**Driverless pallet stacker for hire**

**Who needs it**
- A rental firm hires trucks by the month to warehouses and small factories. They need a truck that fetches pallets, carries them and sets them on conveyors and low stands without a driver.
- Every hire brings a new floor, new staff and new knocks.

**Work**
- Payload 1,400 kg, centred 600 mm from the fork heel
- Lift 500 mm, at 100 mm/s or faster with full load
- Travel 1.3 m/s empty, 1 m/s loaded
- Ten running hours a day on 24 V, charging unattended in pauses
- 100,000 lifts at full load

**Fit**
- 800 x 1,200 mm pallets to EN 13698-1, entered at the short end. The openings lie 72.5 to 300 mm either side of the pallet's middle and are 100 mm high.
- At most 2,250 mm long and 1,100 mm wide over everything; passes 2,500 mm doorways
- Turns within a radius of 1,800 mm
- At most 900 kg without load, for upper floors

**Surroundings**
- Dry halls, concrete floors. Loaded, it crosses 25 mm joints and 5 mm steps, and starts again wherever it stopped.
- People walk in the same aisles. ISO 3691-4 applies; full speed is wanted in both directions.

**Service**
- One fitter with a trolley changes the battery on site in 20 minutes, with the body panels on.

**Volume, cost and making**
- 200 a year, at a factory cost of up to €22,000
- We build industrial trucks. We machine, weld, cut, fold and paint in house. Outside suppliers offer castings, forgings, pressings, mouldings, extrusions, gears, hydraulics, drives and electronics.

**Design reasoning**

**What 1,400 kg asks of a light truck**

The payload weighs 13.7 kN. With about 150 kg of carriage and forks, the lift must raise 15.2 kN. At the 900 kg limit the loaded truck is 2,300 kg, and polyurethane wheels at 2 % rolling resistance need 450 N to keep it moving.

A counterbalanced truck loses at once. With its load axle 150 mm on the body's side of the heel, the load's arm is 750 mm. A body centred 700 mm beyond that axle would need 1,500 kg merely to balance. So two legs run under the forks and stand on rollers inside the pallet's openings.

**Fitting fork, leg and roller into 100 mm**

Each fork is 180 wide and lies 100 to 280 from the middle. That leaves 27.5 mm inside and 20 mm outside in the opening. Lowered, its top is 86 above the floor: a 6 mm plate resting on a leg whose top is at 80. The leg is 55 high, which leaves 25 mm under it.

The load sits 1,130 mm behind the steered wheel on a 1,246 mm wheelbase, so the legs carry 91 % of it, 12.5 kN. With the truck's own share I take 8 kN per leg. At the end of the root gusset the moment is 8 kN x 796 mm = 6.4 kN m. A solid 120 x 55 bar has a section modulus of 60,500 mm³ and sees 105 MPa. A tube of the same outside with 8 mm walls would save about 31 kg a leg but see about 150 MPa at the gusset's weld on every loaded trip. The mass limit has room, so the bars are solid S355.

Two 80 x 70 rollers rock on each leg, 104 apart and ±6°, so both stay loaded over a step. The fork is cut open above them.

**Carrying the load round the heel**

A plain folded channel would be weak where it meets the carriage. Two 12 mm ribs in each fork run up the carriage, and two 8 mm heel plates tie them to the flanks. The section at the heel has about 1.35 million mm⁴. Half the payload at 600 mm gives 105 MPa at its lower edge. The weld toes see more, so they are ground.

**Lifting 500 mm under a low mast**

A cylinder acting directly would need 500 mm of stroke, and its gland would stand near 790 mm. The beam it pushes would end near 1,300. I use a 250 mm stroke and two leaf chains that double it, which keeps the mast at 960.

The ram then pushes 30.4 kN. On a 50 mm bore that is 15.5 MPa, below the 19 MPa relief. A pump flow of 6.8 L/min moves the ram at 58 mm/s and the forks at 115. Each chain carries 7.6 kN against 44.5 kN breaking load. Each pulley bearing carries 15 kN against 65 kN static.

The payload hangs 695 mm behind the chains, and the mast rollers are 342 apart in height. That gives 14 kN per roller from the payload alone, about 14.5 with the carriage; the rollers are rated at 22 kN. A check valve holds the load and a burst valve guards the cylinder port.

At the top the forks creep at 25 mm/s to their stop. As drawn, the upper end switch starts this about 80 mm before the end, which takes 3.2 s and brings the average down to 73 mm/s. Before release the height encoder must start the creep only 15 mm before the end. The end switch must then check the encoder against the height taught in there: if the two are more than 5 mm apart, the forks creep from that point.

**One wheel that drives and steers**

Two driven wheels steered by their speed difference would need swivelling rollers in the legs, and above an 80 mm roller no height is left for a swivel. One 230 mm wheel in the middle drives and steers. At 90° of lock the truck turns about the middle of its load rollers, so the range is ±95°.

- **Traction:** 450 N at a 115 mm radius is 52 N m. A 1.5 kW servo through 24:1 gives 105 N m rated and 300 peak. At 3,000 rpm the truck does 1.5 m/s.
- **Steering:** with about 6 kN on a 75 mm tread, turning on the spot takes roughly 110 N m. A 400 W servo through 35:1 and a 100/20 gear pair gives 190.
- **Bearing:** a crossed roller ring of 240 mm outside carries the whole unit under a 15 mm plate. Peeled shims under that plate keep the welded deck from warping the ring's seat.

Drive wheel and rollers alone make a narrow triangle, only 47 mm to each side at the back of the body. Two sprung castors, 610 apart, steady it. Each is preloaded with 660 N, so the rigid drive wheel keeps most of its grip.

**Seeing past the body and over the load**

Two safety scanners stand at the front corners, outside the lower wall, and look across the front and back along the flanks. The navigation lidar stands on a twin post with its top at 2,239. It looks over a 1,600 mm load at full lift and still passes the door. A camera under the head looks down in front of the pressure-sensitive bumper, and another looks out between the forks.

**Energy for ten hours**

A 24 V, 180 Ah lithium iron phosphate battery holds 4.3 kWh, or 430 W over ten hours. Controls take up to 205 W of that, so steady driving needs top-ups. Contacts on the near flank charge at 80 A, about 1 kWh in half an hour, and are dead until the charger identifies itself. Lead-acid would be much heavier and dislikes short charges.

The battery stands upright across the body, which keeps the truck short. It slides out through the far side on polyethylene strips: 58 kg at a friction of 0.2 needs about 110 N.

**Leads that move**

The steered drive's cables hang in a slack loop from a clamp on the steering axis. The carriage's two cables run in an energy chain of 60 mm radius, clear of the load chains. The hose stands still, since the cylinder's barrel does.

**Making 200 a year**

A drawn cover or cast chassis would put its tooling on only 200 trucks a year. The cost aim therefore settles on laser-cut and folded plate, sawn bar and tube, and turned parts. Slots leave 0.75 mm beside plates and profiles for welding. Frame, carriage, head and hood are weldments, powder coated with tracks and threads masked. Motors, gearboxes, cylinder, power pack, bearings, wheels and sensors are bought.

**Assembly and service**

The cylinder's lugs are welded to their cross member and reamed in line before it enters the chassis. After coating come the rollers, castors and the bench-built drive, which drops in from above. The cylinder follows, then the carriage lowered into the rails, the chains and the mast cap. Panel, head and battery go in next; cover and hood go on last. The cover hangs on two pegs while its screws are out. Hatch and isolator are reached with it on.

**Check against the brief**

- Payload: met by calculation, 15.2 kN against 16 kN rated lift and 17.5 at the relief valve; friction in mast and chains is to be tested.
- Lift: 500 mm is met. The speed is missed as drawn, at 73 mm/s on average. With the creep over only the last 15 mm it would be 485 / 115 + 15 / 25 = 4.8 s, 104 mm/s. That leaves 0.2 s for speeding up and slowing down, which must be worked out; if they take longer, the truck needs a larger power pack. The time with full load is to be tested.
- Travel: met by calculation, 1.5 m/s at the motor's rated speed; its rated torque is twice the loaded need on the level.
- Ten hours: to be tested with real routes and charging pauses.
- 100,000 lifts: to be tested. I estimate 180,000; the heel welds need a yearly crack inspection. The leg-root welds see the same 105 MPa on every loaded trip, and their life has still to be calculated.
- Pallet fit: met, with 14 mm of height to spare.
- Conveyors and low stands: open. The forks bring a pallet's underside up to 486 mm, but the legs reach 862 mm past the heel and are 80 high, so only stands and conveyors that are open below can be served. The buyer has to be asked whether theirs are.
- Size: met, 2,013 of 2,250 long, 996 of 1,100 wide, 2,239 high for a 2,500 door.
- Turning radius: met, 1,600 of 1,800 mm.
- Mass: about 810 kg estimated with the solid legs: chassis 360, carriage 150, drive 80, battery 58, all else 160. That is under 900; to be weighed.
- Joints and steps: crossing 25 mm joints and 5 mm steps is to be tested. Restarting in a 25 mm joint or against a 5 mm step is missed. With a roller of each leg in a 20 mm gap the truck needs 2.5 kN of its 2.6 kN peak, and the drive wheel's grip for that is to be tested; 25 mm needs 3.1, and a 5 mm step 4.9. Before release the drive program must back the truck off a step to cross it rolling, but only once the scanners added for forks-first travel show the way behind to be free, and turn it out of a joint one leg at a time, which swings the front out about 50 mm. Both are to be tested loaded; until then routes must avoid wider gaps and steps, since anyone in the way can stop the truck on them.
- ISO 3691-4: stopping distances, sideways stability with a raised load and the stop circuit are to be tested.
- Full speed both ways: missed. The scanners can't see straight behind the mast, so forks first the truck is held to 0.3 m/s, in marked hazard zones. Before release, safety scanners must be added that look back over the legs, under raised forks; their place and the stability at that travelling height have to be worked out.
- Battery change: to be tested; four thumb screws open the hatch.
- Cost: not costed. Tool-free steelwork and bought drives serve it, but parts and shop hours must be priced against the €22,000 before release.

The model doesn't have these changes yet: it lacks the scanners that look back over the legs, the later start of the creep, and the drive program's moves off a step and out of a joint.

design.py (build123d, millimetres) builds the pieces and their assembly, and ends with product, the parts list, where each made piece names the folder of its shop programs. Its other words: bodies: what moves as one, the first standing still; joins: how the copies of a body hold; joints: a tree, each at 0 in the pose drawn; stops: copies that meet at the end of a range; couples: gears, screws, belts and cables; rolls: how it runs on the floor; springs: their two ends; cables: drawn only; order: each copy with the way it comes from, and how far; show: about six seconds of the product at work; along: threaded on before the wire is fixed; carries: the load of its use; yearly: how many are made in a year; spec: the ratings, loads, sizes and flows of such a product; drives: what moves each axis; tools: tool points with their payload. Part 1 of 6:

FILE: design.py
"""Slim driverless pallet stacker, 1,400 kg: x runs from the cover's front to the fork tips."""
from functools import cache
from math import acos, atan2, cos, degrees, pi, radians, sin, tan

from build123d import *


# ---- Body
HALF = 422  # half the width over the cover
SKIN_T = 2
EDGE_BREAK = 0.5  # cut edges that a hand meets are ground and brushed to this radius before coating; small pieces are tumbled
SKIN_GAP = 2  # cover and hood stand this far off the welded and coated chassis
WELD_GAP = 0.75  # beside a plate, channel or profile that is welded into a slot
CORNER_R = 80
SKIN_Y = HALF - SKIN_T
FRAME_X, FRAME_Y = SKIN_T + SKIN_GAP, SKIN_Y - SKIN_GAP
SIDE_T = 10
INNER_Y = FRAME_Y - SIDE_T
BACK_X = 550
WALL_X, BULKHEAD_T = 520, 8
MAST_X = WALL_X + BULKHEAD_T
BASE_Z, BASE_T = 80, 10
BASE_TOP = BASE_Z + BASE_T
BASE_FRONT, BASE_REAR, BASE_Y, BASE_R = -45, 670, 470, 130
RIM_T, RIM_Z = 4, 40
BUMPER_OUT, BUMPER_H, BUMPER_Z = 28, 26, 51
BUMPER_X, BUMPER_Y = (150, 380, 610), (-250, 0, 250)  # its screws
SKIRT_Z, SKIRT_T, BAND_TOP, BAND_END = 152, 5, 240, 320
PLINTH_Y, RECESS_X, RECESS_Y, NOSE_X, NOSE_Y = FRAME_Y - SKIRT_T, 195, 300, FRAME_X + 2, 80
CLIP_X, CLIP_Z = (150, 220, 290), 190
DECK_TOP, DECK_T = 330, 12
DECK_Z = DECK_TOP - DECK_T
WEB_T, WEB_X = 10, 125
EYE_X, EYE_Z, EYE_D, EYE_FRONT, FRAME_TOP = 502, 1520, 36, 455, 1555
SIDE_X, ROOF_X = 392, 442  # front edges of the side plates and the top plate
JAMB_X, WINDOW_X, WINDOW_TOP = 308, 352, 925  # the battery's way out through the far side
HATCH_X, HATCH_Z = (341, 540), (362, 955)
HATCH_HOLES = [(x, z) for x in (385, 500) for z in (376, 941)]
ISOLATOR_X, ISOLATOR_Z, ISOLATOR_D, ISOLATOR_PITCH = 401, 1010, 52, 56
COVER_Z, SEAM_Z, SEAM_GAP, COVER_REAR = 215, 1210, 3, 450
NOTCH_X, NOTCH_Z = 295, 510
COVER_HOLES = [(415, 885), (415, 585), (265, 380)]
FAR_NOTCH_X, FAR_NOTCH_Z = 338, 1065  # the cover leaves hatch and isolator free
FAR_COVER_HOLES = [(FAR_NOTCH_X - 16, z) for _, z in COVER_HOLES[:2]] + COVER_HOLES[2:]
HOOK_X, HOOK_Z, HOOK_UP, COVER_PEG = 410, 1135, 12, (6, 20, 40)  # the cover hangs on two pegs while its screws are out
EDGE_CLIP_Y, EDGE_CLIP_L, EDGE_CLIP_H = 315, 50, 10
HOOD_BOX_PITCH = 80
HOOD_SEAL_T = 3  # foam, squeezed by a third
HOOD_Z = SEAM_Z + SEAM_GAP
HOOD_TOP, HOOD_KNEE, HOOD_SLOPE = 1485, 210, 49
HOOD_SCREW_Y, HOOD_SCREW_Z, HOOD_BRACKET_T = 50, 1230, 5
ROOF_TOP, ROOF_T = HOOD_TOP - SKIN_T - SKIN_GAP, 10
FAN_X, FAN_Z, FAN_PITCH, FAN_EAR_T = 400, 1405, 71.5, 1.6
STOP_X, STOP_Z = 325, 1440
SPEAKER_X, SPEAKER_Z, SPEAKER_PITCH = 275, 1300, (65, 135)
LATCH_X, LATCH_Z, LATCH_PITCH, KEEPER_X = 408, 1245, 24, 460
DISPLAY_CUT, DISPLAY_PITCH = (236, 154), (250, 168)  # 10.1 inch panel
BUTTON_U, BUTTON_V = (300, -230, -300), -50  # key, start and reset
BUTTON_HOLE = 22.5  # IEC 60947-5-1 panel hole

# ---- Charging contacts on the near flank
CONTACT_X, CONTACT_Z = 435, 425
CONTACT_L, CONTACT_H, CONTACT_T, CONTACT_POCKET = 222, 124, 12, 3
CONTACT_HOLES = [(u, v) for u in (-101, 101) for v in (-42, 0, 42)]
BACKING_SIZE, BACKING_T, CONTACT_WINDOW = (230, 138), 2, (164, 108, 8)
BAR_L, BAR_W, BAR_T, BAR_PITCH = 146, 24, 6, 120
BARS = [(0, 40), (0, -40)]
BAR_POST_D, BAR_POST_L, BAR_POST_TAP = 14, 24, 15
BAR_SOCKET, BRAZE_GAP, BAR_POST_WAY = (10, 3), 0.05, 15
LUG_EYE, LUG_SPRING = (6.4, 14, 2), (6.4, 14, 1.5)
LUG_BARREL_X, LUG_BARREL_D, LUG_BARREL_L = -16, 10, 20
PILOT_L, PILOT_W, PILOT_PITCH = 56, 14, 40
PILOTS = [(-45, 11), (45, 11)]
BAR_HOLES = [(u + s * BAR_PITCH / 2, v) for u, v in BARS for s in (-1, 1)]
PILOT_HOLES = [(u + s * PILOT_PITCH / 2, v) for u, v in PILOTS for s in (-1, 1)]

# ---- Corner scanners
SCANNER_X, SCANNER_Y = 120, HALF  # outside the plinth's flank, so that each sees across the front and back along mast and load
GUARD_R, GUARD_H, GUARD_DISC_T, GUARD_HANG_R = 62, 26, 5, 48
GUARD_START, GUARD_ARC = 120, 300
GUARD_SLOTS = [(-165, 24, 9), (-120, 32, 16), (-72, 24, 9), (-20, 24, 9)]  # angle, length, width; the scanner's lamps show in the widest
SCANNER_PITCH = 40
SCANNER_LEAD, SCANNER_OUTLET = 21, (11, 12)  # the lead leaves this far inboard, through an outlet so wide and high

# ---- Post and head
POST_X, POST_Y, POST_W, POST_WALL = 515, 80, 50, 3
POST_FOOT_T = 8
POST_BOLTS = [(x, y) for x in (472, 535) for y in (-148, 148)]
POST_WAY_X = 505  # cable way
RUNG_Z, RUNG_W = 1720, 40
HEAD_Z, HEAD_PLATE_T = 2040, 6
HEAD_FLOOR = HEAD_Z + HEAD_PLATE_T
HEAD_FRONT, HEAD_REAR, HEAD_Y = 142, 524, 110
HEAD_H, LID_T = 130, 3
HEAD_TOP = HEAD_FLOOR + HEAD_H
GUSSET_X, GUSSET_Y, GUSSET_Z, GUSSET_ANGLE = 185, 85, 1920, 16
GUSSET_L = (POST_X - POST_W / 2 - GUSSET_X) / cos(radians(GUSSET_ANGLE))
GUSSET_SCREWS = [(-210, y) for y in (-55, 55)]
UPSTAND_TOP = 2122
PILLARS = [(x, y) for x in (165, 460) for y in (-90, 90)]
LIDAR_X, LIDAR_PITCH = 250, 64
DOME_X, DOME_Z = 300, 2120
LAMP_X, LAMP_Z, LAMP_DIP, LAMP_ARM = 412, 2090, 50, 46
LAMP_T, LAMP_SCREW_DROP, LAMP_SCREW_PITCH, LAMP_WAY_Z = 3, 22, 20, 2166
CAMERA_DIP, CAMERA_ARM, CAMERA_T, CAMERA_PITCH, CAMERA_WAY_X = 45, 20, 3, 60, 240  # the obstacle camera sees the floor from 0.4 m before the bumper

# ---- Legs and load rollers
LEG_Y, LEG_W, LEG_H = 190, 120, 55  # solid bars: 100 MPa at their roots under the rated load
LEG_START, LEG_END, LEG_TIP = 408, 1385, 1632
LEG_Z = BASE_Z - LEG_H / 2
LEG_CHAMFER, LEG_CHAMFER_X = 8, 740  # the top edges pass 2.5 from the fillet welds inside a lowered fork
ROOT_T, ROOT_END, ROOT_TOP = 12, 690, 230
SILL_W, SILL_H, SILL_WALL, SILL_R = 120, 50, 8, 12
CHEEK_T, CHEEK_TOP, CHEEK_Z = 12, 75, 20
BOGIE_X, BOGIE_ARM, BOGIE_T, BOGIE_SWING = 1486, 52, 10, 6
ROLLER_D, ROLLER_W = 80, 70
ROLLER_Z = ROLLER_D / 2
KEEPER_UP = 20  # the screws that keep a bogie in its leg while the pin is out
BOGIE_END, BOGIE_H, BOGIE_R, BOGIE_STOP = BOGIE_ARM + 18, 16, 15, (30, 10, 12)
ROLLER_PLAY = 0.4  # end play of a roller and its shims between the bogie plates
AXLE_SEAT_D = 19.97  # 20 g6 when plated, for the standing rings of two 6204 bearings
BOGIE_IN = (ROLLER_W + ROLLER_PLAY) / 2 + 2

# ---- Mast and carriage, with the forks down
RAIL_W, RAIL_H, RAIL_T, RAIL_Z = 120, 50, 15, 30  # each loaded roller presses on a flange with 14.5 kN, 710 MPa by Hertz
RAIL_X, RAIL_Y, RAIL_TIP, MAST_REAR = WALL_X + RAIL_W / 2, INNER_Y, INNER_Y - RAIL_H, WALL_X + RAIL_W
MAST_TOP, CAP_T = 960, 5
RAIL_TOP = MAST_TOP - CAP_T
RAIL_SLOT = (68, 10, 920)  # long, high, above the floor
CAP_SCREW_Y, CAP_SCREW_Z = (-300, -120, 120, 300), 920
STROKE = 500
LIFTED = 190
FORK_TOP, FORK_W, FORK_H, FORK_T, FORK_L = 86, 180, 60, 6, 1170  # 560 over both, for the openings of an EN 13698-1 pallet, 72.5 to 300 from its middle
FORK_Z = FORK_TOP - FORK_H
FORK_BEND_R = 8
HEEL_X, PLATE_T, CARRIAGE_Y, CARRIAGE_TOP = 770, 12, 400, 575
PLATE_X = HEEL_X - PLATE_T
FORK_TIP = HEEL_X + FORK_L
FORK_NOSE_L, FORK_NOSE_ANGLE, FORK_NOSE_RISE = 110, 15, 34  # each flank is drawn in 29 to the tip
FORK_NOSE_X = FORK_TIP - FORK_NOSE_L
TIP_SLOT, TIP_SLOT_AT = (30, 12), (30, 56)
RIB_T, RIB_X, HEEL_PLATE_T = 12, 700, 8
RIB_FOOT_X, RIB_BACK_X = 690, 675  # a rib passes the sill, and is deepest at the chain shelf
HEEL_PLATE_Y = FORK_W / 2 - FORK_T - HEEL_PLATE_T / 2
RIB_Y = HEEL_PLATE_Y - (HEEL_PLATE_T + RIB_T) / 2
TIP_PLATE_X, TIP_SENSOR_Z, DUCT_Z = FORK_NOSE_X - 35, 58, 66
RIB_END = TIP_PLATE_X + 25
ARM_X, ARM_Y, ARM_T, CAP_GAP = 540, 341, 15, 5  # the roller plates; at full lift they just meet the buffers under the mast cap
MAST_ROLLER_Z, MAST_ROLLER_D, STUB_HOLE = (66, 408), 88.4, 45.25
MAST_ROLLER_AT = [(RAIL_X + s * (RAIL_W - 2 * RAIL_T - MAST_ROLLER_D - 0.1) / 2, z) for s, z in zip((-1, 1), MAST_ROLLER_Z)]  # the lower bears on the front flange, the upper on the rear
SIDE_PLAY = 0.5  # at each rail's web, as the side rollers are set for lowering the carriage in; their screws then set the running play
SIDE_ROLLER_OUT = RAIL_Y - RAIL_T - SIDE_PLAY - (ARM_Y - ARM_T / 2)
BLANK_X, BLANK_Z, BLANK_PITCH = 724, 188, (18, 14)
SHELF_Z, SHELF_X, SHELF_GUSSET_T = 150, 652, 10
PALLET_CAMERA_Z, PALLET_WINDOW = 118, (150, 56, 8)  # it looks along between the forks
HEEL_SENSOR_Z, JUNCTION_Y, JUNCTION_Z = 55, -62, 55
END_SWITCH_Z, END_SWITCH_GAP = (106, 875), 2  # about 80 before each end they bring pump or lowering valve down to a creep of 25 mm/s

# ---- Lift cylinder and chains
RAM_X, FOOT_Z, BARREL_D, RAM_BORE, ROD_D = 625, 115, 60, 50, 35
PULLEY_Z, PULLEY_Y, PULLEY_R, CHAIN_R, CHAIN_H = 580, 58, 58, 50, 12
SHEAVE_BEARING = (25, 47, 30)  # SL04 5005
CHAIN_KEEPER, CHAIN_KEEPER_GAP, CHAIN_KEEPER_PITCH = (30, 150, 6), 2, 46
STAY_T, STAY_PLAY = 15, 1
CROSSHEAD_D, CROSSHEAD_FLAT = 60, 23
LUG_Y, LUG_T = 22, 12
FOOT_PLAY = 1.5  # end play of the foot pin over the welded and coated lugs
ANCHOR_D, ANCHOR_HEAD, ANCHOR_STUD, ANCHOR_EYE = 22, 26, 70, 20
WIRE_X, WIRE_Y, WIRE_EARS = 672, -152, (-72, 18)  # draw-wire encoder on the near leg, clear of the root gusset's weld
HOSE_X, HOSE_Z, HOSE_RUN_Z = 470, 180, 376
HOSE_D, HOSE_BEND, HOSE_STRAIGHT = 14, 50, 21  # SAE 100R16 DN6: its least inside radius, and the straight run at each ferrule
HOSE_R = HOSE_BEND + HOSE_D / 2
PORT_D, PORT_DEPTH, ADAPTER_NOSE, FITTING_L = 16.7, 12, 20, 52  # G3/8

# ---- Energy chain, 15 x 16 inside, for the carriage's two cables
LOOP_X, LOOP_Y, LOOP_R, LOOP_LINKS, LOOP_PITCH = 620, -95, 60, 29, 20
LOOP_SECTION, LOOP_CABLE_D = (20, 24), 6
LOOP_END_H, LOOP_FLANGE_T, LOOP_SCREWS = 24, 4, [(-15, 0), (15, 0)]
LOOP_ON_STAY, LOOP_ON_SHELF = (LOOP_X - LOOP_R - RAM_X, LOOP_Y), (LOOP_X + LOOP_R, LOOP_Y)

# ---- Steered drive
DRIVE_X, WHEEL_D, WHEEL_W = 240, 230, 75
WHEEL_Z = WHEEL_D / 2
WHEEL_PCD, LAY_Y, HELICAL_RATIO, BEVEL_RATIO = 80, 80, 3, 8
WELL_R = 163
MODULE, RING_TEETH, PINION_TEETH, BACKLASH = 2.5, 100, 20, 0.15
PINION_R, PINION_ANGLE = MODULE * (RING_TEETH + PINION_TEETH) / 2, 216
GEARBOX_TOP, RING_W = 280, 20
SLEW_ID, SLEW_OD, SLEW_W, SLEW_INNER_PCD, SLEW_OUTER_PCD = 115, 240, 28, 139, 217  # RU178 crossed roller ring
DRIVE_PLATE_T, SLEW_SEAT_D, SLEW_SEAT_DEPTH = 15, 262, 1  # the ring's seat is faced flat to 0.03 and left bare
DRIVE_SHIM = (13, 24, 1)  # one under each bolt, peeled to the gap there, so that the welded deck doesn't warp the seat
DRIVE_Z = DECK_TOP + DRIVE_SHIM[2]
DRIVE_TOP, SLEW_TOP = DRIVE_Z + DRIVE_PLATE_T, DRIVE_Z + SLEW_SEAT_DEPTH
SLEW_Z, SLEW_SINK = SLEW_TOP - SLEW_W, (14, 8.6)
DRIVE_BOLTS = [(x, y) for x in (-172, 172) for y in (-158, 158)] + [(-178, 0), (178, 0)]
DRIVE_EYES = [(x, y) for x in (-140, 140) for y in (-160, 160)]  # M8 for lifting eyes
DRIVE_DOWELS, DOWEL_D, DOWEL_L = [(175, -105), (-175, 105)], 10, 24
DOWEL_SLOT = (14, 10.05)  # the second dowel only clocks the plate, and may stand 2 nearer or farther after welding
ADAPTER_H, MOTOR_PCD, MOTOR_SPIGOT, MOTOR_H, BRAKE_H = 28, 145, 110, 200, 45  # 130 mm servo flange
MOTOR_Z = SLEW_TOP + ADAPTER_H
ARM_HOLES = [(75, -22), (75, 22)]
STEER_RANGE, STOP_PIN_R, STOP_PIN_ANGLE, STOP_SLEEVE = 95, 138, 107, (13, 24, 22)
HOME_X, HOME_PITCH = 140, 24
PLANET_RATIO, PLANET_H, PLANET_PCD, PLANET_SPIGOT, SERVO_PCD = 35, 108, 100, 80, 70  # 90 mm gearbox, 60 mm servo
PINION_Z, PINION_W, PINION_L = 278, 24, 48

# ---- Sprung castors
CASTOR_X, CASTOR_Y, CASTOR_D, CASTOR_W, CASTOR_H, CASTOR_TRAIL = 320, 305, 100, 50, 130, 35
CASTOR_HOLES = [(x, y) for x in (-40, 40) for y in (-30, 30)]
CARRIER_T, GUIDE_PITCH, BUMP = 10, 144, 15
CARRIER_TOP = CASTOR_H + CARRIER_T
TUBE_D, TUBE_BORE, GUIDE_BUSH, GUIDE_COLLAR = 32, 22, (20, 23, 20), 6
GUIDE_WASHER, BUSH_SUNK = (13, 35, 5), 1  # DIN 6340; both stops land on the tube's faces, clear of the bushes
SPRING_OD, SPRING_WIRE, SPRING_FREE, SPRING_COILS = 46, 5, 222, 12  # 7.5 N/mm, 330 N as fitted
SPRING_L = DECK_Z - CARRIER_TOP
TUBE_Z, GUIDE_TOP = CARRIER_TOP + GUIDE_COLLAR + BUMP, DECK_TOP + 12

# ---- Battery, power pack and panel
BATTERY_X, BATTERY_SIZE = 441, (150, 600, 440)
BATTERY_END = BATTERY_SIZE[1] / 2 - 2
TRAY_Z, TRAY_T, TRAY_LIP, TRAY_END = 392, 6, 40, FRAME_Y - 2
TRAY_POSTS = [(x, y) for x in (392, 495) for y in (-215, 215)]
STRIP_W, STRIP_T, STRIP_X, STRIP_START, STRIP_SCREW_Y = 25, 6, 60, -290, (-265, -50, 165, 380)
STRIP_SCREWS = [(s * STRIP_X, y) for s in (-1, 1) for y in STRIP_SCREW_Y]
TRAY_TOP = TRAY_Z + TRAY_T
BATTERY_Z = TRAY_TOP + STRIP_T
BATTERY_TOP = BATTERY_Z + BATTERY_SIZE[2]
CLAMP_T, CLAMP_PITCH, CLAMP_OUT, CLAMP_UP = 4, 60, 32, 60
PACK_X, PACK_Y, PACK_Z, PACK_MOUNT_PITCH = 140, 285, 600, 82
PACK_BRACKET_Y, PACK_BRACKET_T = 368, 8
PACK_BOLTS = [(PACK_X + x, y) for x in (-45, 45) for y in (250, 325)]
PANEL_GAP, PANEL_T, PANEL_Y, PANEL_Z = 12, 6, 370, (900, 1425)
PANEL_X = WALL_X - PANEL_GAP - PANEL_T
PANEL_HOLES = [(u, v) for u in (-352, 352) for v in (980, 1170, 1410)]
TRACTION_DRIVE, STEERING_DRIVE, CONVERTER = (-120, 1010), (265, 1185), (105, 1185)
COMPUTER, BOARD, DIN_RAIL, MINUS_BAR = (-205, 1345), (-150, 1170), (170, 1345), (-290, 925)
PUMP_CONTROLLER, PUMP_CONTROLLER_HOLES = (-294, 1197), [(u, v) for u in (-35, 35) for v in (-67, 67)]
CONTACTORS = [(50, 1050), (-290, 1060), (290, 1050)]  # main, pump, charge
FUSES, SMALL_FUSES = [(110, 950), (235, 950)], [(170, 1068), (170, 1030)]  # main, charge; steering, control
PRECHARGE, HOOD_SOCKET, HOOD_SOCKET_HOLES = (-8, 1140), (-36, 1345), [(0, -56), (0, 56)]
CABLE_ARM_Z, CABLE_ARM_T, CABLE_ARM_Y, CABLE_CLAMP_PITCH = 923, 6, (12, 34), 100
SERVICE_LOOP = (85, 40, 125, 175)  # how far the steered leads bow forward, and how far under the clamp the bow starts, is full and turns back
CABLE_CLAMP_W, CABLE_CLAMP_WAYS = 20, [(13 * (2.5 - k), d) for k, d in enumerate((9, 9, 9, 6, 6, 5))]
TRACTION_DRIVE_HOLES = [(u, v) for u in (-88, 88) for v in (-55, 55)]
SMALL_UNIT_HOLES = [(u, v) for u in (-58, 58) for v in (-35, 35)]
COMPUTER_HOLES = [(u, v) for u in (-105, 105) for v in (-45, 45)]
CONTACTOR_HOLES, FUSE_HOLES, MINUS_BAR_HOLES = [(0, -42), (0, 42)], [(-46, 0), (46, 0)], [(-48, 0), (48, 0)]
DIN_RAIL_HOLES, SMALL_FUSE_HOLES = [(-140, 0), (140, 0)], [(-32, 0), (32, 0)]
BOARD_SIZE, BOARD_T, BOARD_GAP = (180, 110), 1.6, 10
BOARD_HOLES = [(u, v) for u in (-85, 0, 85) for v in (-50, 50)]
BOARD_OUTPUTS = dict(zip(("pump", "valve", "far fan", "brake", "lamps", "speaker", "near fan", "charge"), [(u, -44) for u in (-70, -52, -34, -16, 16, 34, 52, 70)]))
BOARD_INPUTS = dict(zip(("forks", "home", "buttons", "low", "high", "pilots"), [(u, 44) for u in (-64, -40, -20, 20, 42, 64)]))
BOARD_PLUGS = {**BOARD_OUTPUTS, **BOARD_INPUTS, "supply": (80, -16), "safe": (80, 14), "bus in": (-80, 14), "bus out": (-80, -14)}

# ---- Cable ways
TRUNK_X, TRUNK_Y, WEB_WAY_Z, WIRE_LEAD_Z, LOOP_LEAD_Z = 460, 360, 262, 112, 268
BUMPER_LEAD_X, BUMPER_LEAD_Y, CLIMB_X = 60, -40, 330
LAMP_WAY, SMALL_WAY, WAY, LARGE_WAY = 8, 16, 24, 44  # holes for grommets

# ---- Test weight
WEIGHT_SIZE, WEIGHT_FOOT = (995, 1000, 615), (775, 80, 135)

CLEAR = {3: 3.4, 4: 4.5, 5: 5.5, 6: 6.6, 8: 9, 10: 11, 12: 13.5, 16: 17.5}  # ISO 273, medium
PITCH = {3: 0.5, 4: 0.7, 5: 0.8, 6: 1, 8: 1.25, 10: 1.5, 12: 1.75, 16: 2}
SIDES = (-1, 1)
X, Y, Z = Vector(1, 0, 0), Vector(0, 1, 0), Vector(0, 0, 1)
BOTTOM = (Align.CENTER, Align.CENTER, Align.MIN)


# ================================================================ Sketch and feature helpers
def outline(points):
    """A face through corners (u, v) or (u, v, radius)."""
    spots, ends = [Vector(*p[:2]) for p in points], []
    for k, p in enumerate(points):
        here, radius = spots[k], p[2] if len(p) > 2 else 0
        back, on = (spots[k - 1] - here).normalized(), (spots[(k + 1) % len(spots)] - here).normalized()
        half = acos(max(-1, min(1, back.dot(on)))) / 2
        reach = radius / tan(half) if radius else 0
        crown = here + (back + on).normalized() * (radius / sin(half) - radius) if radius else None
        ends.append((here + back * reach, crown, here + on * reach))
    edges = []
    for (start, crown, end), following in zip(ends, ends[1:] + ends[:1]):
        if crown is not None:
            edges.append(Edge.make_three_point_arc(start, crown, end))
        if (following[0] - end).length > 1e-6:
            edges.append(Edge.make_line(end, following[0]))
    face = Face(Wire(edges))
    return face if face.normal_at().Z > 0 else -face


def mirrored(points):
    """Corners of one half, and their mirror images across the u axis."""
    return points + [(p[0], -p[1], *p[2:]) for p in reversed(points)]


def bent(points, t, r):
    """Section of a sheet t thick with inside radius r: one face runs through the points, the metal lies to their left."""
    spots = [Vector(*p) for p in points]
    ways = [(b - a).normalized() for a, b in zip(spots, spots[1:])]
    lefts = [Vector(-w.Y, w.X) for w in ways]
    near, far = [tuple(points[0])], [tuple(spots[0] + lefts[0] * t)[:2]]
    for spot, a, b in zip(spots[1:], lefts, lefts[1:]):
        to_left, across = a.cross(b).Z > 0, spot + (a + b) * (t / (1 + a.dot(b)))
        near.append((spot.X, spot.Y, r + t if to_left else r))
        far.append((across.X, across.Y, r if to_left else r + t))
    return outline(near + [tuple(points[-1]), tuple(spots[-1] + lefts[-1] * t)[:2]] + far[::-1])


def wrap(front, rear, half, t, r):
    """Plan of a sheet that runs along one flank, round the front and along the other; r is the outside radius."""
    return bent([(rear, half), (front, half), (front, -half), (rear, -half)], t, r - t)


def ring_of(d, count, start=0):
    return [(d / 2 * cos(radians(start + k * 360 / count)), d / 2 * sin(radians(start + k * 360 / count))) for k in range(count)]


def square_of(pitch, other=None):
    return [(u * pitch / 2, v * (other or pitch) / 2) for u in SIDES for v in SIDES]


def about(centre, spots):
    return [(centre[0] + u, centre[1] + v) for u, v in spots]


def at(point, way, across=None):
    """The place whose z axis points along way."""
    return Plane(origin=point, z_dir=way, x_dir=across or (X if abs(Vector(way).X) < 0.5 else Y)).location


def holes(spots, d):
    """Round holes in the sketch."""
    with Locations(*spots):
        Circle(d / 2, mode=Mode.SUBTRACT)


def block(x, y, z, r=0, mode=Mode.ADD):
    """A block between the limits given, with upright edges of radius r."""
    plan = outline([(x[0], y[0], r), (x[1], y[0], r), (x[1], y[1], r), (x[0], y[1], r)])
    extrude(Plane.XY.offset(z[0]) * plan, amount=z[1] - z[0], dir=Z, mode=mode)


def boss(d, start, end, mode=Mode.ADD):
    """A cylinder from one point to another."""
    way = Vector(end) - Vector(start)
    with Locations(at(start, way.normalized())):
        Cylinder(d / 2, way.length, align=BOTTOM, mode=mode)


def bore(d, start, end):
    boss(d, start, end, Mode.SUBTRACT)


def bores(spots, d, z0, z1):
    with Locations(*[(u, v, z0) for u, v in spots]):
        Cylinder(d / 2, z1 - z0, align=BOTTOM, mode=Mode.SUBTRACT)


def bosses(spots, d, z0, z1):
    with Locations(*[(u, v, z0) for u, v in spots]):
        Cylinder(d / 2, z1 - z0, align=BOTTOM)


def hexagon(flats, z0, z1, mode=Mode.ADD):
    extrude(Plane.XY.offset(z0) * outline(ring_of(flats / cos(pi / 6), 6)), amount=z1 - z0, dir=Z, mode=mode)


def turn(profile, mode=Mode.ADD):
    """Revolves corners (radius, z) about z."""
    revolve(Plane.XZ * outline(profile), Axis.Z, mode=mode)


def countersink(places, d, depth):
    """Seats of ISO 10642 screws, with their clearance holes."""
    with Locations(*places):
        CounterSinkHole(CLEAR[d] / 2, 1.12 * d, depth, 90)


def blind_tap(places, d, depth):
    """Blind tapped holes, drilled three pitches deeper."""
    r, floor = (d - PITCH[d]) / 2, depth + 3 * PITCH[d]
    for place in places:
        section = place * (Plane.XZ * outline([(0, 0), (d / 2, 0), (d / 2, -depth), (r, -depth), (r, -floor), (0, -floor - 0.6 * r)]))
        revolve(section, Axis(place.position, Plane(place).z_dir), mode=Mode.SUBTRACT)


def break_edges(part, t):
    """Rounds the outline, the windows and the slots of a sheet t thick on both faces."""
    cut = [f for f in part.faces() if f.area < t / 2 * sum(e.length for e in f.edges())]
    rims = {e for f in cut for e in f.edges()}
    wires = [w for f in part.faces() if f not in cut for w in [f.outer_wire(), *(w for w in f.inner_wires() if w.length > 200 or len(w.edges()) > 1)]]
    fillet([e for w in wires for e in w.edges() if e in rims], EDGE_BREAK)


def gear_face(teeth):
    """Involute spur teeth, 20 degrees, with a tooth on the x axis."""
    pitch = MODULE * teeth / 2
    base, root, tip = pitch * cos(radians(20)), pitch - 1.25 * MODULE, pitch + MODULE
    involute = lambda r: tan(acos(base / r)) - acos(base / r) if r > base else 0
    half = lambda r: (pi * MODULE / 2 - BACKLASH) / (2 * pitch) + involute(pitch) - involute(r)
    polar = lambda r, a: Vector(r * cos(a), r * sin(a))
    foot, edges = max(base, root), []
    radii = (foot, foot + 0.4 * (tip - foot), tip)
    for k in range(teeth):
        mid, following = 2 * pi * k / teeth, 2 * pi * (k + 1) / teeth
        edges += [Edge.make_three_point_arc(*[polar(r, mid + s * half(r)) for r in radii]) for s in SIDES]
        edges.append(Edge.make_line(polar(tip, mid - half(tip)), polar(tip, mid + half(tip))))
        edges.append(Edge.make_line(polar(root, mid + half(foot)), polar(root, following - half(foot))))
        if foot > root:
            edges += [Edge.make_line(polar(root, mid + s * half(foot)), polar(foot, mid + s * half(foot))) for s in SIDES]
    return Face(Wire.combine(edges)[0])


def slope_z(x):
    """Height of the hood's sloping face."""
    return HOOD_TOP - (HOOD_KNEE - x) * tan(radians(HOOD_SLOPE))


SLOPE = Plane(origin=(HOOD_KNEE / 2, 0, slope_z(HOOD_KNEE / 2)), x_dir=-Y, z_dir=(-sin(radians(HOOD_SLOPE)), 0, cos(radians(HOOD_SLOPE))))
PANEL = Plane(origin=(PANEL_X, 0, 0), x_dir=-Y, z_dir=-X)
CONTACT = Plane(origin=(CONTACT_X, -FRAME_Y - BACKING_T, CONTACT_Z), x_dir=X, z_dir=-Y)
PINION_AT = ring_of(2 * PINION_R, 1, PINION_ANGLE)[0]
STOP_PINS = [ring_of(2 * STOP_PIN_R, 1, s * STOP_PIN_ANGLE)[0] for s in SIDES]
RING_DOWELS = [ring_of(SLEW_OD + 10.04, 1, PINION_ANGLE + s * 120)[0] for s in SIDES]  # the mesh pushes the slewing ring against both
GUIDES = [(CASTOR_X + e * GUIDE_PITCH / 2, s * CASTOR_Y) for s in SIDES for e in SIDES]
GUARD_HANGERS = ring_of(2 * GUARD_HANG_R, 6, 30)[:3]  # in the half that lies under the skirt
BUMPER_PLACES = [at((x, s * (BASE_Y - RIM_T), BUMPER_Z), -s * Y) for s in SIDES for x in BUMPER_X] + [at((BASE_FRONT + RIM_T, y, BUMPER_Z), X) for y in BUMPER_Y]
CLIP_PLACES = [at((x, s * FRAME_Y, CLIP_Z), s * Y) for s in SIDES for x in CLIP_X]
LAMP_SEATS = [at((HEAD_FRONT, 0, LAMP_Z), Z, -X)] + [at((LAMP_X, s * HEAD_Y, LAMP_Z), Z, s * Y) for s in SIDES]
LAMP_ON_BRACKET = Rot(0, LAMP_DIP - 90, 0) * Pos(LAMP_ARM, 0, 0)
POWER_UNIT_SCREWS = about(TRACTION_DRIVE, TRACTION_DRIVE_HOLES) + about(PUMP_CONTROLLER, PUMP_CONTROLLER_HOLES)
POWER_UNIT_SCREWS += [p for c in FUSES for p in about(c, FUSE_HOLES)] + about(MINUS_BAR, MINUS_BAR_HOLES)
CONTACTOR_SCREWS = [p for c in CONTACTORS for p in about(c, CONTACTOR_HOLES)]
PANEL_M4 = about(STEERING_DRIVE, SMALL_UNIT_HOLES) + about(CONVERTER, SMALL_UNIT_HOLES) + about(COMPUTER, COMPUTER_HOLES)
PANEL_M4 += [p for c in SMALL_FUSES + [PRECHARGE] for p in about(c, SMALL_FUSE_HOLES)] + about(HOOD_SOCKET, HOOD_SOCKET_HOLES)
CABLE_ARM_HOLES = [(-y, CABLE_ARM_Z) for y in CABLE_ARM_Y]
CAMERA_HOLES = [(s * CAMERA_PITCH / 2, 0) for s in SIDES]
CAMERA_KNEE = Pos(-GUSSET_L - 2, 0, SKIN_T) * Rot(0, 90 - CAMERA_DIP - GUSSET_ANGLE, 0)
CAMERA_ON_BRACKET = CAMERA_KNEE * at((-CAMERA_ARM, 0, 0), -Z, Y)


# ================================================================ Chassis weldment
def make_base_plate(deburred=True):
    with BuildPart() as plate:
        with BuildSketch():
            add(outline(mirrored([(BASE_FRONT, BASE_Y, BASE_R), (BASE_REAR, BASE_Y, 6), (BASE_REAR, RAIL_Y, 6), (WALL_X, RAIL_Y),
                (WALL_X, RAIL_TIP - WELD_GAP), (MAST_X, RAIL_TIP - WELD_GAP)])))
            holes([(DRIVE_X, 0)], 2 * WELL_R)
            holes([(CASTOR_X, s * CASTOR_Y) for s in SIDES], 200)
            holes([(BUMPER_LEAD_X, BUMPER_LEAD_Y)], SMALL_WAY)  # bumper lead
        extrude(amount=BASE_T)
        if deburred:
            break_edges(plate.part, BASE_T)
    return plate.part


def make_rim(deburred=True):
    with BuildPart() as rim:
        extrude(wrap(BASE_FRONT, BASE_REAR - 6, BASE_Y, RIM_T, BASE_R), amount=BASE_Z - RIM_Z)
        with Locations(*[Pos(0, 0, -RIM_Z) * p for p in BUMPER_PLACES], at((BASE_FRONT + RIM_T, BUMPER_LEAD_Y, BUMPER_Z - RIM_Z), X)):
            Hole(CLEAR[6] / 2, RIM_T + 1)
        if deburred:
            break_edges(rim.part, RIM_T)
    return rim.part


def make_plinth():
    """One half of the wall under the skirt; it steps in round the scanner."""
    with BuildPart() as plinth:
        path = [(BACK_X, PLINTH_Y), (RECESS_X, PLINTH_Y), (RECESS_X, RECESS_Y), (NOSE_X, NOSE_Y), (NOSE_X, 0)]
        extrude(bent(path, SKIRT_T, 6), amount=(SKIRT_Z - BASE_TOP) / 2, both=True)
    return plinth.part


def make_skirt_band():
    with BuildPart() as band:
        extrude(Plane.XY.offset(SKIRT_Z) * wrap(FRAME_X, BAND_END, FRAME_Y, SKIRT_T, CORNER_R - FRAME_X), amount=BAND_TOP - SKIRT_Z)
        countersink(CLIP_PLACES, 4, SKIRT_T + 1)
    return band.part


def make_scanner_roof():
    edge, front = FRAME_Y - SKIRT_T, FRAME_X + SKIRT_T
    with BuildPart() as roof:
        with BuildSketch():
            add(outline([(front, NOSE_Y - 10), (front, edge, CORNER_R - front), (RECESS_X + 12, edge), (RECESS_X + 12, RECESS_Y - 5), (front + 10, NOSE_Y - 10)]))
            holes([(SCANNER_X + u, SCANNER_Y - v) for u, v in GUARD_HANGERS], CLEAR[5])
            holes([(SCANNER_X, SCANNER_Y - SCANNER_LEAD)], SMALL_WAY)  # scanner lead
        extrude(amount=SKIRT_T / 2, both=True)
    return roof.part


def make_web():
    """Ties a leg and the base plate to the deck"""
    with BuildPart() as web:
        with BuildSketch(Plane.XZ):
            add(outline([(WEB_X, BASE_TOP), (WALL_X, BASE_TOP), (WALL_X, DECK_Z), (WEB_X, DECK_Z)]))
            with Locations((275, 205)):
                RectangleRounded(170, 110, 40, mode=Mode.SUBTRACT)
            holes([(TRUNK_X, WEB_WAY_Z)], LARGE_WAY)
        extrude(amount=WEB_T / 2, both=True)
    return web.part


def make_leg_gusset():
    """Ties a leg's outer side to the bulkhead and the deck"""
    with BuildPart() as gusset:
        extrude(Plane.XZ * outline([(LEG_START, BASE_TOP), (WALL_X, BASE_TOP), (WALL_X, DECK_Z), (WALL_X - 15, DECK_Z), (LEG_START, BASE_TOP + 20)]), amount=WEB_T / 2, both=True)
    return gusset.part


def make_root_gusset():
    """Stands on a leg in line with its web, and leads the leg's moment into it"""
    with BuildPart() as gusset:
        corners = [(MAST_X, BASE_Z), (ROOT_END, BASE_Z), (ROOT_END, BASE_Z + 8), (ROOT_END - 60, BASE_Z + 35, 120), (MAST_X + 15, ROOT_TOP), (MAST_X, ROOT_TOP)]
        extrude(Plane.XZ * outline(corners), amount=ROOT_T / 2, both=True)
    return gusset.part


def make_deck():
    """Carries the drive, the castor guides, the battery and the power pack"""
    front = CORNER_R - (HALF - INNER_Y)
    with BuildPart() as deck:
        with BuildSketch():
            add(outline(mirrored([(HALF - INNER_Y, INNER_Y, front), (WALL_X, INNER_Y)])))
            holes([(DRIVE_X, 0)], 2 * WELL_R)
            holes(about((DRIVE_X, 0), [PINION_AT]), 70)
            holes(about((DRIVE_X, 0), DRIVE_BOLTS), 12)
            holes(about((DRIVE_X, 0), DRIVE_DOWELS), DOWEL_D)
            holes(GUIDES, TUBE_D + 0.1)
            holes(TRAY_POSTS + PACK_BOLTS, 8)
            holes([(HOSE_X, 0)], LARGE_WAY)  # passes the hose's swivel nuts
            holes([(TRUNK_X, s * TRUNK_Y) for s in SIDES], LARGE_WAY)  # harness
        extrude(amount=DECK_T)
    return deck.part


def make_bulkhead():
    with BuildPart() as wall:
        with BuildSketch(Plane.YZ):
            edge = [(RAIL_TIP, BASE_TOP), (RAIL_TIP, RAIL_TOP), (INNER_Y, RAIL_TOP), (INNER_Y, ROOF_TOP - ROOF_T)]
            add(outline(edge + [(-y, z) for y, z in reversed(edge)]))
            holes(PANEL_HOLES, 6)
            holes([(y, CAP_SCREW_Z) for y in CAP_SCREW_Y], 8)
            holes([(-ARM_Y, z) for z in END_SWITCH_Z], 12)
            holes([(0, HOSE_Z)], LARGE_WAY)  # hose
            holes([(WIRE_Y, WIRE_LEAD_Z), (LOOP_Y, LOOP_LEAD_Z)], SMALL_WAY)
        extrude(amount=BULKHEAD_T)
    return wall.part


def side_sketch(front_edge, cover_holes):
    """A frame side with the hook for the cover; its front edge runs down through the corners given."""
    front, rear = HOOK_X - COVER_PEG[0] / 2 - 0.5, HOOK_X + COVER_PEG[0] / 2 + 5
    hook = [(rear, HOOK_Z + 30, 10), (rear, HOOK_Z, 2), (front, HOOK_Z), (front, HOOK_Z + HOOK_UP, 5), (SIDE_X, HOOK_Z + HOOK_UP, 4)]
    with BuildSketch() as side:
        add(outline([(BAND_END, SKIRT_Z), (BACK_X, SKIRT_Z), (BACK_X, ROOF_TOP), (ROOF_X, ROOF_TOP), (ROOF_X, 1200, 10), *hook, *front_edge,
            (240, 480, 20), (240, BAND_TOP), (BAND_END, BAND_TOP)]))
        holes(cover_holes, 6)
        holes([(KEEPER_X, LATCH_Z + s * 5) for s in SIDES], 3)
    return side.sketch


def make_far_side(deburred=True):
    """The battery slides out through its window"""
    with BuildPart() as side:
        with BuildSketch(Plane.XZ):
            add(side_sketch([(SIDE_X, FAR_NOTCH_Z + 45, 15), (JAMB_X, FAR_NOTCH_Z + 15, 15), (JAMB_X, 516, 20)], FAR_COVER_HOLES))
            add(outline([(WINDOW_X, TRAY_Z, 3), (WALL_X, TRAY_Z, 3), (WALL_X, WINDOW_TOP, 15), (WINDOW_X, WINDOW_TOP, 15)]), mode=Mode.SUBTRACT)
            holes(HATCH_HOLES, 6)
            holes([(ISOLATOR_X, ISOLATOR_Z)], ISOLATOR_D + 2)
            holes(about((ISOLATOR_X, ISOLATOR_Z), square_of(ISOLATOR_PITCH)), 5)
        extrude(amount=SIDE_T / 2, both=True)
        if deburred:
            break_edges(side.part, SIDE_T)
    return side.part


def make_battery_hatch(deburred=True):
    """Comes off by four thumb screws, with the cover on; the battery's plug lies behind it"""
    (front, rear), (low, high) = HATCH_X, HATCH_Z
    with BuildPart() as hatch:
        with BuildSketch(Plane.XZ):
            add(outline([(front, low, 8), (rear, low, 8), (rear, high, 8), (front, high, 8)]))
            holes(HATCH_HOLES, CLEAR[6])
        extrude(amount=-SKIN_T)
        if deburred:
            break_edges(hatch.part, SKIN_T)
    return hatch.part


def make_near_side(deburred=True):
    with BuildPart() as side:
        with BuildSketch(Plane.XZ):
            add(side_sketch([(SIDE_X, 560, 20)], COVER_HOLES))
            holes(about((CONTACT_X, CONTACT_Z), CONTACT_HOLES), 5)
            with Locations((CONTACT_X, CONTACT_Z)):
                RectangleRounded(*CONTACT_WINDOW, mode=Mode.SUBTRACT)  # window for the terminals
        extrude(amount=SIDE_T / 2, both=True)
        if deburred:
            break_edges(side.part, SIDE_T)
    return side.part


def make_lifting_eye():
    with BuildPart() as eye:
        with BuildSketch(Plane.XZ):
            add(outline([(EYE_FRONT, ROOF_TOP), (BACK_X, ROOF_TOP), (BACK_X, FRAME_TOP, 3), (EYE_FRONT, FRAME_TOP, 32)]))
            holes([(EYE_X, EYE_Z)], EYE_D)
        extrude(amount=SIDE_T / 2, both=True)
    return eye.part


def make_top_plate(deburred=True):
    """Its seams to the bulkhead stop 30 short of each bolt hole and cable way"""
    with BuildPart() as plate:
        with BuildSketch():
            add(outline(mirrored([(ROOF_X, INNER_Y), (BACK_X, INNER_Y)])))
            holes(POST_BOLTS, 10)
            holes([(POST_WAY_X, s * POST_Y) for s in SIDES], WAY)
        extrude(amount=ROOF_T)
        if deburred:
            break_edges(plate.part, ROOF_T)
    return plate.part


def tube_sketch(w, h, wall, r):
    with BuildSketch() as tube:
        RectangleRounded(w, h, r)
        RectangleRounded(w - 2 * wall, h - 2 * wall, r - wall, mode=Mode.SUBTRACT)
    return tube.sketch


SILL_L = 2 * LEG_Y - LEG_W
WIRE_HOLES, WIRE_TAP = [(WIRE_X + u - LEG_START, WIRE_Y + LEG_Y) for u in WIRE_EARS], 10
CHAMFER_DEPTH = LEG_CHAMFER + 1  # the cutter's point runs 1 outside the flank
CHAMFER_STARTS = [(LEG_CHAMFER_X - LEG_START, s * (LEG_W / 2 + CHAMFER_DEPTH - LEG_CHAMFER)) for s in SIDES]


def make_leg():
    with BuildPart() as leg:
        Box(LEG_END - LEG_START, LEG_W, LEG_H, align=(Align.MIN, Align.CENTER, Align.CENTER))
        for x, y in CHAMFER_STARTS:
            top, point = LEG_H / 2, LEG_H / 2 - CHAMFER_DEPTH
            vee = outline([(y, point), (y + CHAMFER_DEPTH, top), (y - CHAMFER_DEPTH, top)])
            extrude(Plane.YZ.offset(x) * vee, amount=LEG_END - LEG_CHAMFER_X, dir=X, mode=Mode.SUBTRACT)
            with Locations((x, y, point)):
                Cone(0, CHAMFER_DEPTH, CHAMFER_DEPTH, align=BOTTOM, mode=Mode.SUBTRACT)
        fillet(leg.edges(), EDGE_BREAK)
        blind_tap([Pos(x, y, LEG_H / 2) for x, y in WIRE_HOLES], 5, WIRE_TAP)
    return leg.part


def make_sill():
    """Cross member under the cylinder; its top seams to the legs are ground flush"""
    with BuildPart() as sill:
        extrude(Plane.XZ * tube_sketch(SILL_W, SILL_H, SILL_WALL, SILL_R), amount=SILL_L / 2, both=True)
    return sill.part


def make_cheek():
    with BuildPart() as cheek:
        with BuildSketch(Plane.XZ):
            add(outline([(LEG_END, BASE_Z - LEG_H), (LEG_END + 12, BASE_Z - LEG_H, 30), (LEG_END + 36, CHEEK_Z, 30), (1558, CHEEK_Z, 40), (1601, 34, 30),
                (LEG_TIP, 62, 5), (LEG_TIP, CHEEK_TOP, 2), (LEG_END, CHEEK_TOP)]))
            holes([(BOGIE_X, ROLLER_Z)], 20)
            holes([(BOGIE_X, ROLLER_Z + KEEPER_UP)], 6)
        extrude(amount=CHEEK_T / 2, both=True)
        bore(6, (BOGIE_X, 0, CHEEK_Z), (BOGIE_X, 0, ROLLER_Z))  # set screw
    return cheek.part


NOSE_BAR = (25, LEG_W - 2 * CHEEK_T, 12)


def make_leg_nose():
    with BuildPart() as nose:
        Box(*NOSE_BAR)
    return nose.part


def make_bogie_stop():
    """Takes the wheel load when one roller of a bogie hangs free"""
    with BuildPart() as stop:
        Box(*BOGIE_STOP)
    return stop.part


def make_rail(deburred=True):
    """Mast profile for 88.4 rollers, with its tracks left bare; its back lies in y = 0. It is drawn as a plain channel"""
    long, high, z = RAIL_SLOT
    with BuildPart() as rail:
        with BuildSketch():
            Rectangle(RAIL_W, RAIL_H, align=(Align.CENTER, Align.MIN))
            with Locations((0, RAIL_T)):
                Rectangle(RAIL_W - 2 * RAIL_T, RAIL_H, align=(Align.CENTER, Align.MIN), mode=Mode.SUBTRACT)
        extrude(amount=RAIL_TOP - RAIL_Z)
        with BuildSketch(Plane.XZ):
            with Locations((0, z - RAIL_Z)):
                SlotOverall(long, high)
        extrude(amount=-RAIL_T, mode=Mode.SUBTRACT)
        if deburred:
            roots = rail.edges().filter_by(Axis.Z).filter_by_position(Axis.Y, RAIL_T, RAIL_T)
            fillet(rail.edges() - roots, EDGE_BREAK)
    return rail.part


def make_lug():
    """One of the two that hold the cylinder's foot"""
    with BuildPart() as lug:
        with BuildSketch(Plane.XZ):
            add(outline([(-40, BASE_Z - FOOT_Z), (40, BASE_Z - FOOT_Z), (20, 24, 18), (-20, 24, 18)]))
            holes([(0, 0)], 25)
        extrude(amount=LUG_T / 2, both=True)
    return lug.part


def make_stay_plate():
    """Steadies the cylinder and holds the fixed ends of the load chains and of the energy chain"""
    with BuildPart() as stay:
        with BuildSketch():
            add(outline(mirrored([(MAST_X - RAM_X, 140), (-30, 110, 15), (-15, 44, 6), (44, 44, 42)])))
            holes([(0, 0)], BARREL_D + STAY_PLAY)
            holes([(-CHAIN_R, s * PULLEY_Y) for s in SIDES], CLEAR[16])
            holes([LOOP_ON_STAY], SMALL_WAY)
            holes(about(LOOP_ON_STAY, LOOP_SCREWS), 4)
        extrude(amount=-STAY_T)
    return stay.part

def make_mast_cap(deburred=True):
    """Closes the mast and keeps the carriage in it; the lift ends at the cylinder's gland."""
    flange_y, relief = ARM_Y - 20, 6
    with BuildPart() as cap:
        extrude(Plane.XZ * bent([(MAST_REAR, MAST_TOP), (MAST_X, MAST_TOP), (MAST_X, MAST_TOP - 56)], CAP_T, 6), amount=flange_y, both=True)
        with BuildSketch(Plane.XY.offset(RAIL_TOP)):
            for s in SIDES:
                add(outline([(MAST_X + 16, s * flange_y), (MAST_REAR, s * flange_y), (MAST_REAR, s * RAIL_Y, 2), (MAST_X, s * RAIL_Y, 2),
                    (MAST_X, s * (flange_y + relief)), (MAST_X + 16, s * (flange_y + relief), 2)]))
        extrude(amount=CAP_T)
        for y in CAP_SCREW_Y:
            bore(CLEAR[8], (MAST_X, y, CAP_SCREW_Z), (MAST_X + CAP_T, y, CAP_SCREW_Z))
        if deburred:
            break_edges(cap.part, CAP_T)
    return cap.part


# ================================================================ Carriage weldment
def make_carriage_back(deburred=True):
    half = FORK_W / 2 + WELD_GAP
    notch = lambda y: [(y - half, FORK_Z), (y - half, FORK_TOP, FORK_BEND_R + FORK_T), (y + half, FORK_TOP, FORK_BEND_R + FORK_T), (y + half, FORK_Z)]
    with BuildPart() as back:
        with BuildSketch(Plane.YZ):
            add(outline([(-CARRIAGE_Y, FORK_Z, 3), *notch(-LEG_Y), *notch(LEG_Y), (CARRIAGE_Y, FORK_Z, 3), (CARRIAGE_Y, CARRIAGE_TOP), (-CARRIAGE_Y, CARRIAGE_TOP)]))
            with Locations((0, 405)):
                RectangleRounded(200, 240, 40, mode=Mode.SUBTRACT)  # reaches the chains
            with Locations((0, PALLET_CAMERA_Z)):
                RectangleRounded(*PALLET_WINDOW, mode=Mode.SUBTRACT)
            holes([(0, HEEL_SENSOR_Z)], 18)
            holes([(JUNCTION_Y + s * 18, JUNCTION_Z) for s in SIDES], 4)
        extrude(amount=PLATE_T)
        if deburred:
            break_edges(back.part, PLATE_T)
    return back.part


def make_roller_plate(deburred=True):
    top = RAIL_TOP - STROKE - CAP_GAP
    with BuildPart() as plate:
        with BuildSketch(Plane.XZ):
            add(outline([(ARM_X, FORK_Z, 15), (PLATE_X, FORK_Z), (PLATE_X, CARRIAGE_TOP), (RIB_X, CARRIAGE_TOP, 3), (MAST_REAR + 12, top, 10),
                (ARM_X, top, 15)]))
            holes(MAST_ROLLER_AT, STUB_HOLE)
            holes(about((BLANK_X, BLANK_Z), square_of(*BLANK_PITCH)), 4)
        extrude(amount=ARM_T / 2, both=True)
        if deburred:
            break_edges(plate.part, ARM_T)
    return plate.part


def make_blanking_plate():
    """Covers the seat of a side sensor."""
    with BuildPart() as plate:
        with BuildSketch():
            RectangleRounded(BLANK_PITCH[0] + 12, BLANK_PITCH[1] + 12, 3)
            holes(square_of(*BLANK_PITCH), CLEAR[4])
        extrude(amount=SKIN_T)
    return plate.part


def make_fork(deburred=True):
    """A pressed channel that covers its leg; its top runs on as a tapered tongue."""
    half, flat, root = FORK_W / 2, FORK_W / 2 - FORK_T - FORK_BEND_R - 3, FORK_NOSE_X + FORK_T
    edge = lambda x: half - FORK_T / 2 - (x - FORK_NOSE_X) * tan(radians(FORK_NOSE_ANGLE))
    with BuildPart() as fork:
        extrude(Plane.YZ.offset(PLATE_X) * bent([(half, FORK_Z), (half, FORK_TOP), (-half, FORK_TOP), (-half, FORK_Z)], FORK_T, FORK_BEND_R), amount=FORK_NOSE_X - PLATE_X)
        tongue = mirrored([(FORK_NOSE_X, flat), (root, flat), (root, edge(root), 3), (FORK_TIP, edge(FORK_TIP), 20)])
        extrude(Plane.XY.offset(FORK_TOP - FORK_T) * outline(tongue), amount=FORK_T)
        block((BOGIE_X - 100, BOGIE_X + 100), (-42, 42), (FORK_Z, FORK_TOP), 15, Mode.SUBTRACT)  # over the rollers
        if deburred:
            break_edges(fork.part, FORK_T)
    return fork.part


def make_fork_nose():
    """Carries a flank on under the tongue, drawn in and cut away below, so that the tip leads into a pallet."""
    long, under = FORK_NOSE_L - 10, FORK_TOP - FORK_T
    with BuildPart() as nose:
        with BuildSketch(Plane.XZ):
            add(outline([(0, FORK_Z), (long, FORK_Z + FORK_NOSE_RISE, 8), (long, under), (0, under)]))
            with Locations(TIP_SLOT_AT):
                SlotOverall(*TIP_SLOT, mode=Mode.SUBTRACT)
        extrude(amount=FORK_T / 2, both=True)
    return nose.part


def make_fork_rib(deburred=True):
    """Runs inside the fork and up the carriage, and carries the load round the heel"""
    under, top = FORK_TOP - FORK_T, CARRIAGE_TOP - PLATE_T
    with BuildPart() as rib:
        with BuildSketch(Plane.XZ):
            back = [(RIB_X, top), (RIB_BACK_X, SHELF_Z + 40, 40), (RIB_BACK_X, SHELF_Z - 30, 40), (RIB_FOOT_X, FORK_TOP - 4, 40), (RIB_FOOT_X, FORK_Z, 10)]
            add(outline([(RIB_END, FORK_Z, 5), (RIB_END, under), (PLATE_X, under), (PLATE_X, top), *back]))
            with Locations((TIP_PLATE_X - 85, TIP_SENSOR_Z - 2)):
                SlotOverall(50, 16, mode=Mode.SUBTRACT)
        extrude(amount=RIB_T / 2, both=True)
        if deburred:
            break_edges(rib.part, RIB_T)
    return rib.part


def make_heel_plate():
    """Ties a flank to its rib and carries it on past the heel; it is the floor of the duct for the tip sensor's lead"""
    deep, shallow = DUCT_Z - 6, FORK_Z + 14
    with BuildPart() as plate:
        corners = [(RIB_X, FORK_Z, 20), (RIB_END, FORK_Z, 5), (RIB_END, shallow), (HEEL_X + 500, shallow), (HEEL_X + 60, deep), (RIB_X, deep, 5)]
        extrude(Plane.XZ * outline(corners), amount=HEEL_PLATE_T / 2, both=True)
    return plate.part


def make_tip_plate():
    """Holds a fork-tip sensor"""
    with BuildPart() as plate:
        with BuildSketch(Plane.YZ):
            add(outline([(s * (RIB_Y - RIB_T / 2), z) for s, z in ((-1, FORK_Z + 6), (1, FORK_Z + 6), (1, FORK_TOP - FORK_T), (-1, FORK_TOP - FORK_T))]))
            holes([(0, TIP_SENSOR_Z)], 18)
        extrude(amount=6)
    return plate.part


def make_chain_shelf():
    """The chains lift the carriage by it, and it ties the fork ribs to both roller plates"""
    half, side = ARM_Y - ARM_T / 2, RIB_T / 2 + WELD_GAP
    slot = lambda y: [(PLATE_X, y + side), (RIB_BACK_X, y + side), (RIB_BACK_X, y - side), (PLATE_X, y - side)]
    with BuildPart() as shelf:
        with BuildSketch():
            add(outline(mirrored([(RAM_X + 52, 28, 10), (SHELF_X + 8, 44, 4), (SHELF_X, 50, 4), (SHELF_X, half), (PLATE_X, half), *slot(LEG_Y + RIB_Y), *slot(LEG_Y - RIB_Y)])))
            holes([(RAM_X + CHAIN_R, s * PULLEY_Y) for s in SIDES], CLEAR[16])
            holes([LOOP_ON_SHELF], SMALL_WAY)
            holes(about(LOOP_ON_SHELF, LOOP_SCREWS), 4)
            holes([(WIRE_X, WIRE_Y)], 5)
        extrude(amount=PLATE_T)
    return shelf.part


def make_shelf_gusset():
    """Spans the inner ribs under the chain anchors, and holds the pallet camera"""
    half = LEG_Y - RIB_Y - RIB_T / 2
    with BuildPart() as gusset:
        with BuildSketch(Plane.YZ):
            add(outline([(-half, FORK_TOP), (half, FORK_TOP), (half, SHELF_Z), (-half, SHELF_Z)]))
            holes(about((0, PALLET_CAMERA_Z), CAMERA_HOLES), CLEAR[4])
            holes([(y, PALLET_CAMERA_Z) for y in (0, LOOP_Y + LOOP_CABLE_D / 2)], SMALL_WAY)
        extrude(amount=SHELF_GUSSET_T)
    return gusset.part


TIE_BAR = (60, 2 * ARM_Y - ARM_T, PLATE_T)
EDGE_BAR = (20, 10, CARRIAGE_TOP - FORK_TOP)
EDGE_TIE_Z = 377


def make_carriage_tie():
    with BuildPart() as tie:
        Box(*TIE_BAR)
    return tie.part


def make_edge_bar():
    with BuildPart() as bar:
        Box(*EDGE_BAR)
    return bar.part


def make_edge_gusset():
    """Braces the carriage's edge against the roller plate."""
    out = CARRIAGE_Y - EDGE_BAR[1] - ARM_Y - ARM_T / 2
    with BuildPart() as gusset:
        extrude(outline([(0, 0), (0, out), (-25, out), (-55, 6), (-55, 0)]), amount=3, both=True)
    return gusset.part


# ================================================================ Lift
BEARING_END = SHEAVE_BEARING[2] / 2
JOURNAL_IN, JOURNAL_OUT = PULLEY_Y - BEARING_END, PULLEY_Y + BEARING_END
CROSSHEAD_END, CROSSHEAD_BODY, JOURNAL_R, CLIP_R, CLIP_W = JOURNAL_OUT + 6, 35, 12.505, 11.95, 1.3  # 25 k6, with a DIN 471 groove
CROSSHEAD = mirrored([(0, CROSSHEAD_END), (11.5, CROSSHEAD_END), (JOURNAL_R, CROSSHEAD_END - 1), (JOURNAL_R, JOURNAL_OUT + CLIP_W), (CLIP_R, JOURNAL_OUT + CLIP_W), (CLIP_R, JOURNAL_OUT),
    (JOURNAL_R, JOURNAL_OUT), (JOURNAL_R, JOURNAL_IN), (16, JOURNAL_IN), (16, CROSSHEAD_BODY), (CROSSHEAD_D / 2 - 1, CROSSHEAD_BODY), (CROSSHEAD_D / 2, CROSSHEAD_BODY - 1)])
PULLEY_ENDS, PULLEY_SEAT_R, PULLEY_SHOULDER_R, BORE_CLIP_R, BORE_CLIP_W = (-21, 21), 23.494, 21, 24.75, 1.85  # 47 N7, with a DIN 472 groove
GROOVE_W, GROOVE_R = 22, CHAIN_R - CHAIN_H / 2
PULLEY = [(PULLEY_SEAT_R + 0.5, PULLEY_ENDS[0]), (PULLEY_R - 0.5, PULLEY_ENDS[0]), (PULLEY_R, PULLEY_ENDS[0] + 0.5)]
PULLEY += [(PULLEY_R, -GROOVE_W / 2), (GROOVE_R, -GROOVE_W / 2), (GROOVE_R, GROOVE_W / 2), (PULLEY_R, GROOVE_W / 2)]
PULLEY += [(PULLEY_R, PULLEY_ENDS[1] - 0.5), (PULLEY_R - 0.5, PULLEY_ENDS[1]), (PULLEY_SHOULDER_R, PULLEY_ENDS[1]), (PULLEY_SHOULDER_R, BEARING_END),
    (PULLEY_SEAT_R, BEARING_END), (PULLEY_SEAT_R, -BEARING_END), (BORE_CLIP_R, -BEARING_END), (BORE_CLIP_R, -BEARING_END - BORE_CLIP_W),
    (PULLEY_SEAT_R, -BEARING_END - BORE_CLIP_W), (PULLEY_SEAT_R, PULLEY_ENDS[0] + 0.5)]
CHAIN_KEEPER_TAP, CHAIN_KEEPER_UP = 14, PULLEY_R + CHAIN_KEEPER_GAP
CHAIN_KEEPER_HOLES = [(0, s * CHAIN_KEEPER_PITCH / 2) for s in SIDES]
FOOT_GRIP = 2 * LUG_Y + LUG_T + FOOT_PLAY
FOOT_PIN = [(0, -5), (15.5, -5), (16, -4.5), (16, 0), (12.4, 0), (12.4, FOOT_GRIP), (CLIP_R, FOOT_GRIP), (CLIP_R, FOOT_GRIP + CLIP_W), (12.4, FOOT_GRIP + CLIP_W),
    (12.4, FOOT_GRIP + 5), (11.4, FOOT_GRIP + 6), (0, FOOT_GRIP + 6)]
ANCHOR_SLOT, ANCHOR_SLOT_Y, ANCHOR_SLOT_Z, ANCHOR_PIN = 4.5, 4.35, ANCHOR_EYE - 7, 5.1  # for the inner link of an ISO 4347 LH0844 chain
ANCHOR_R = ANCHOR_D / 2
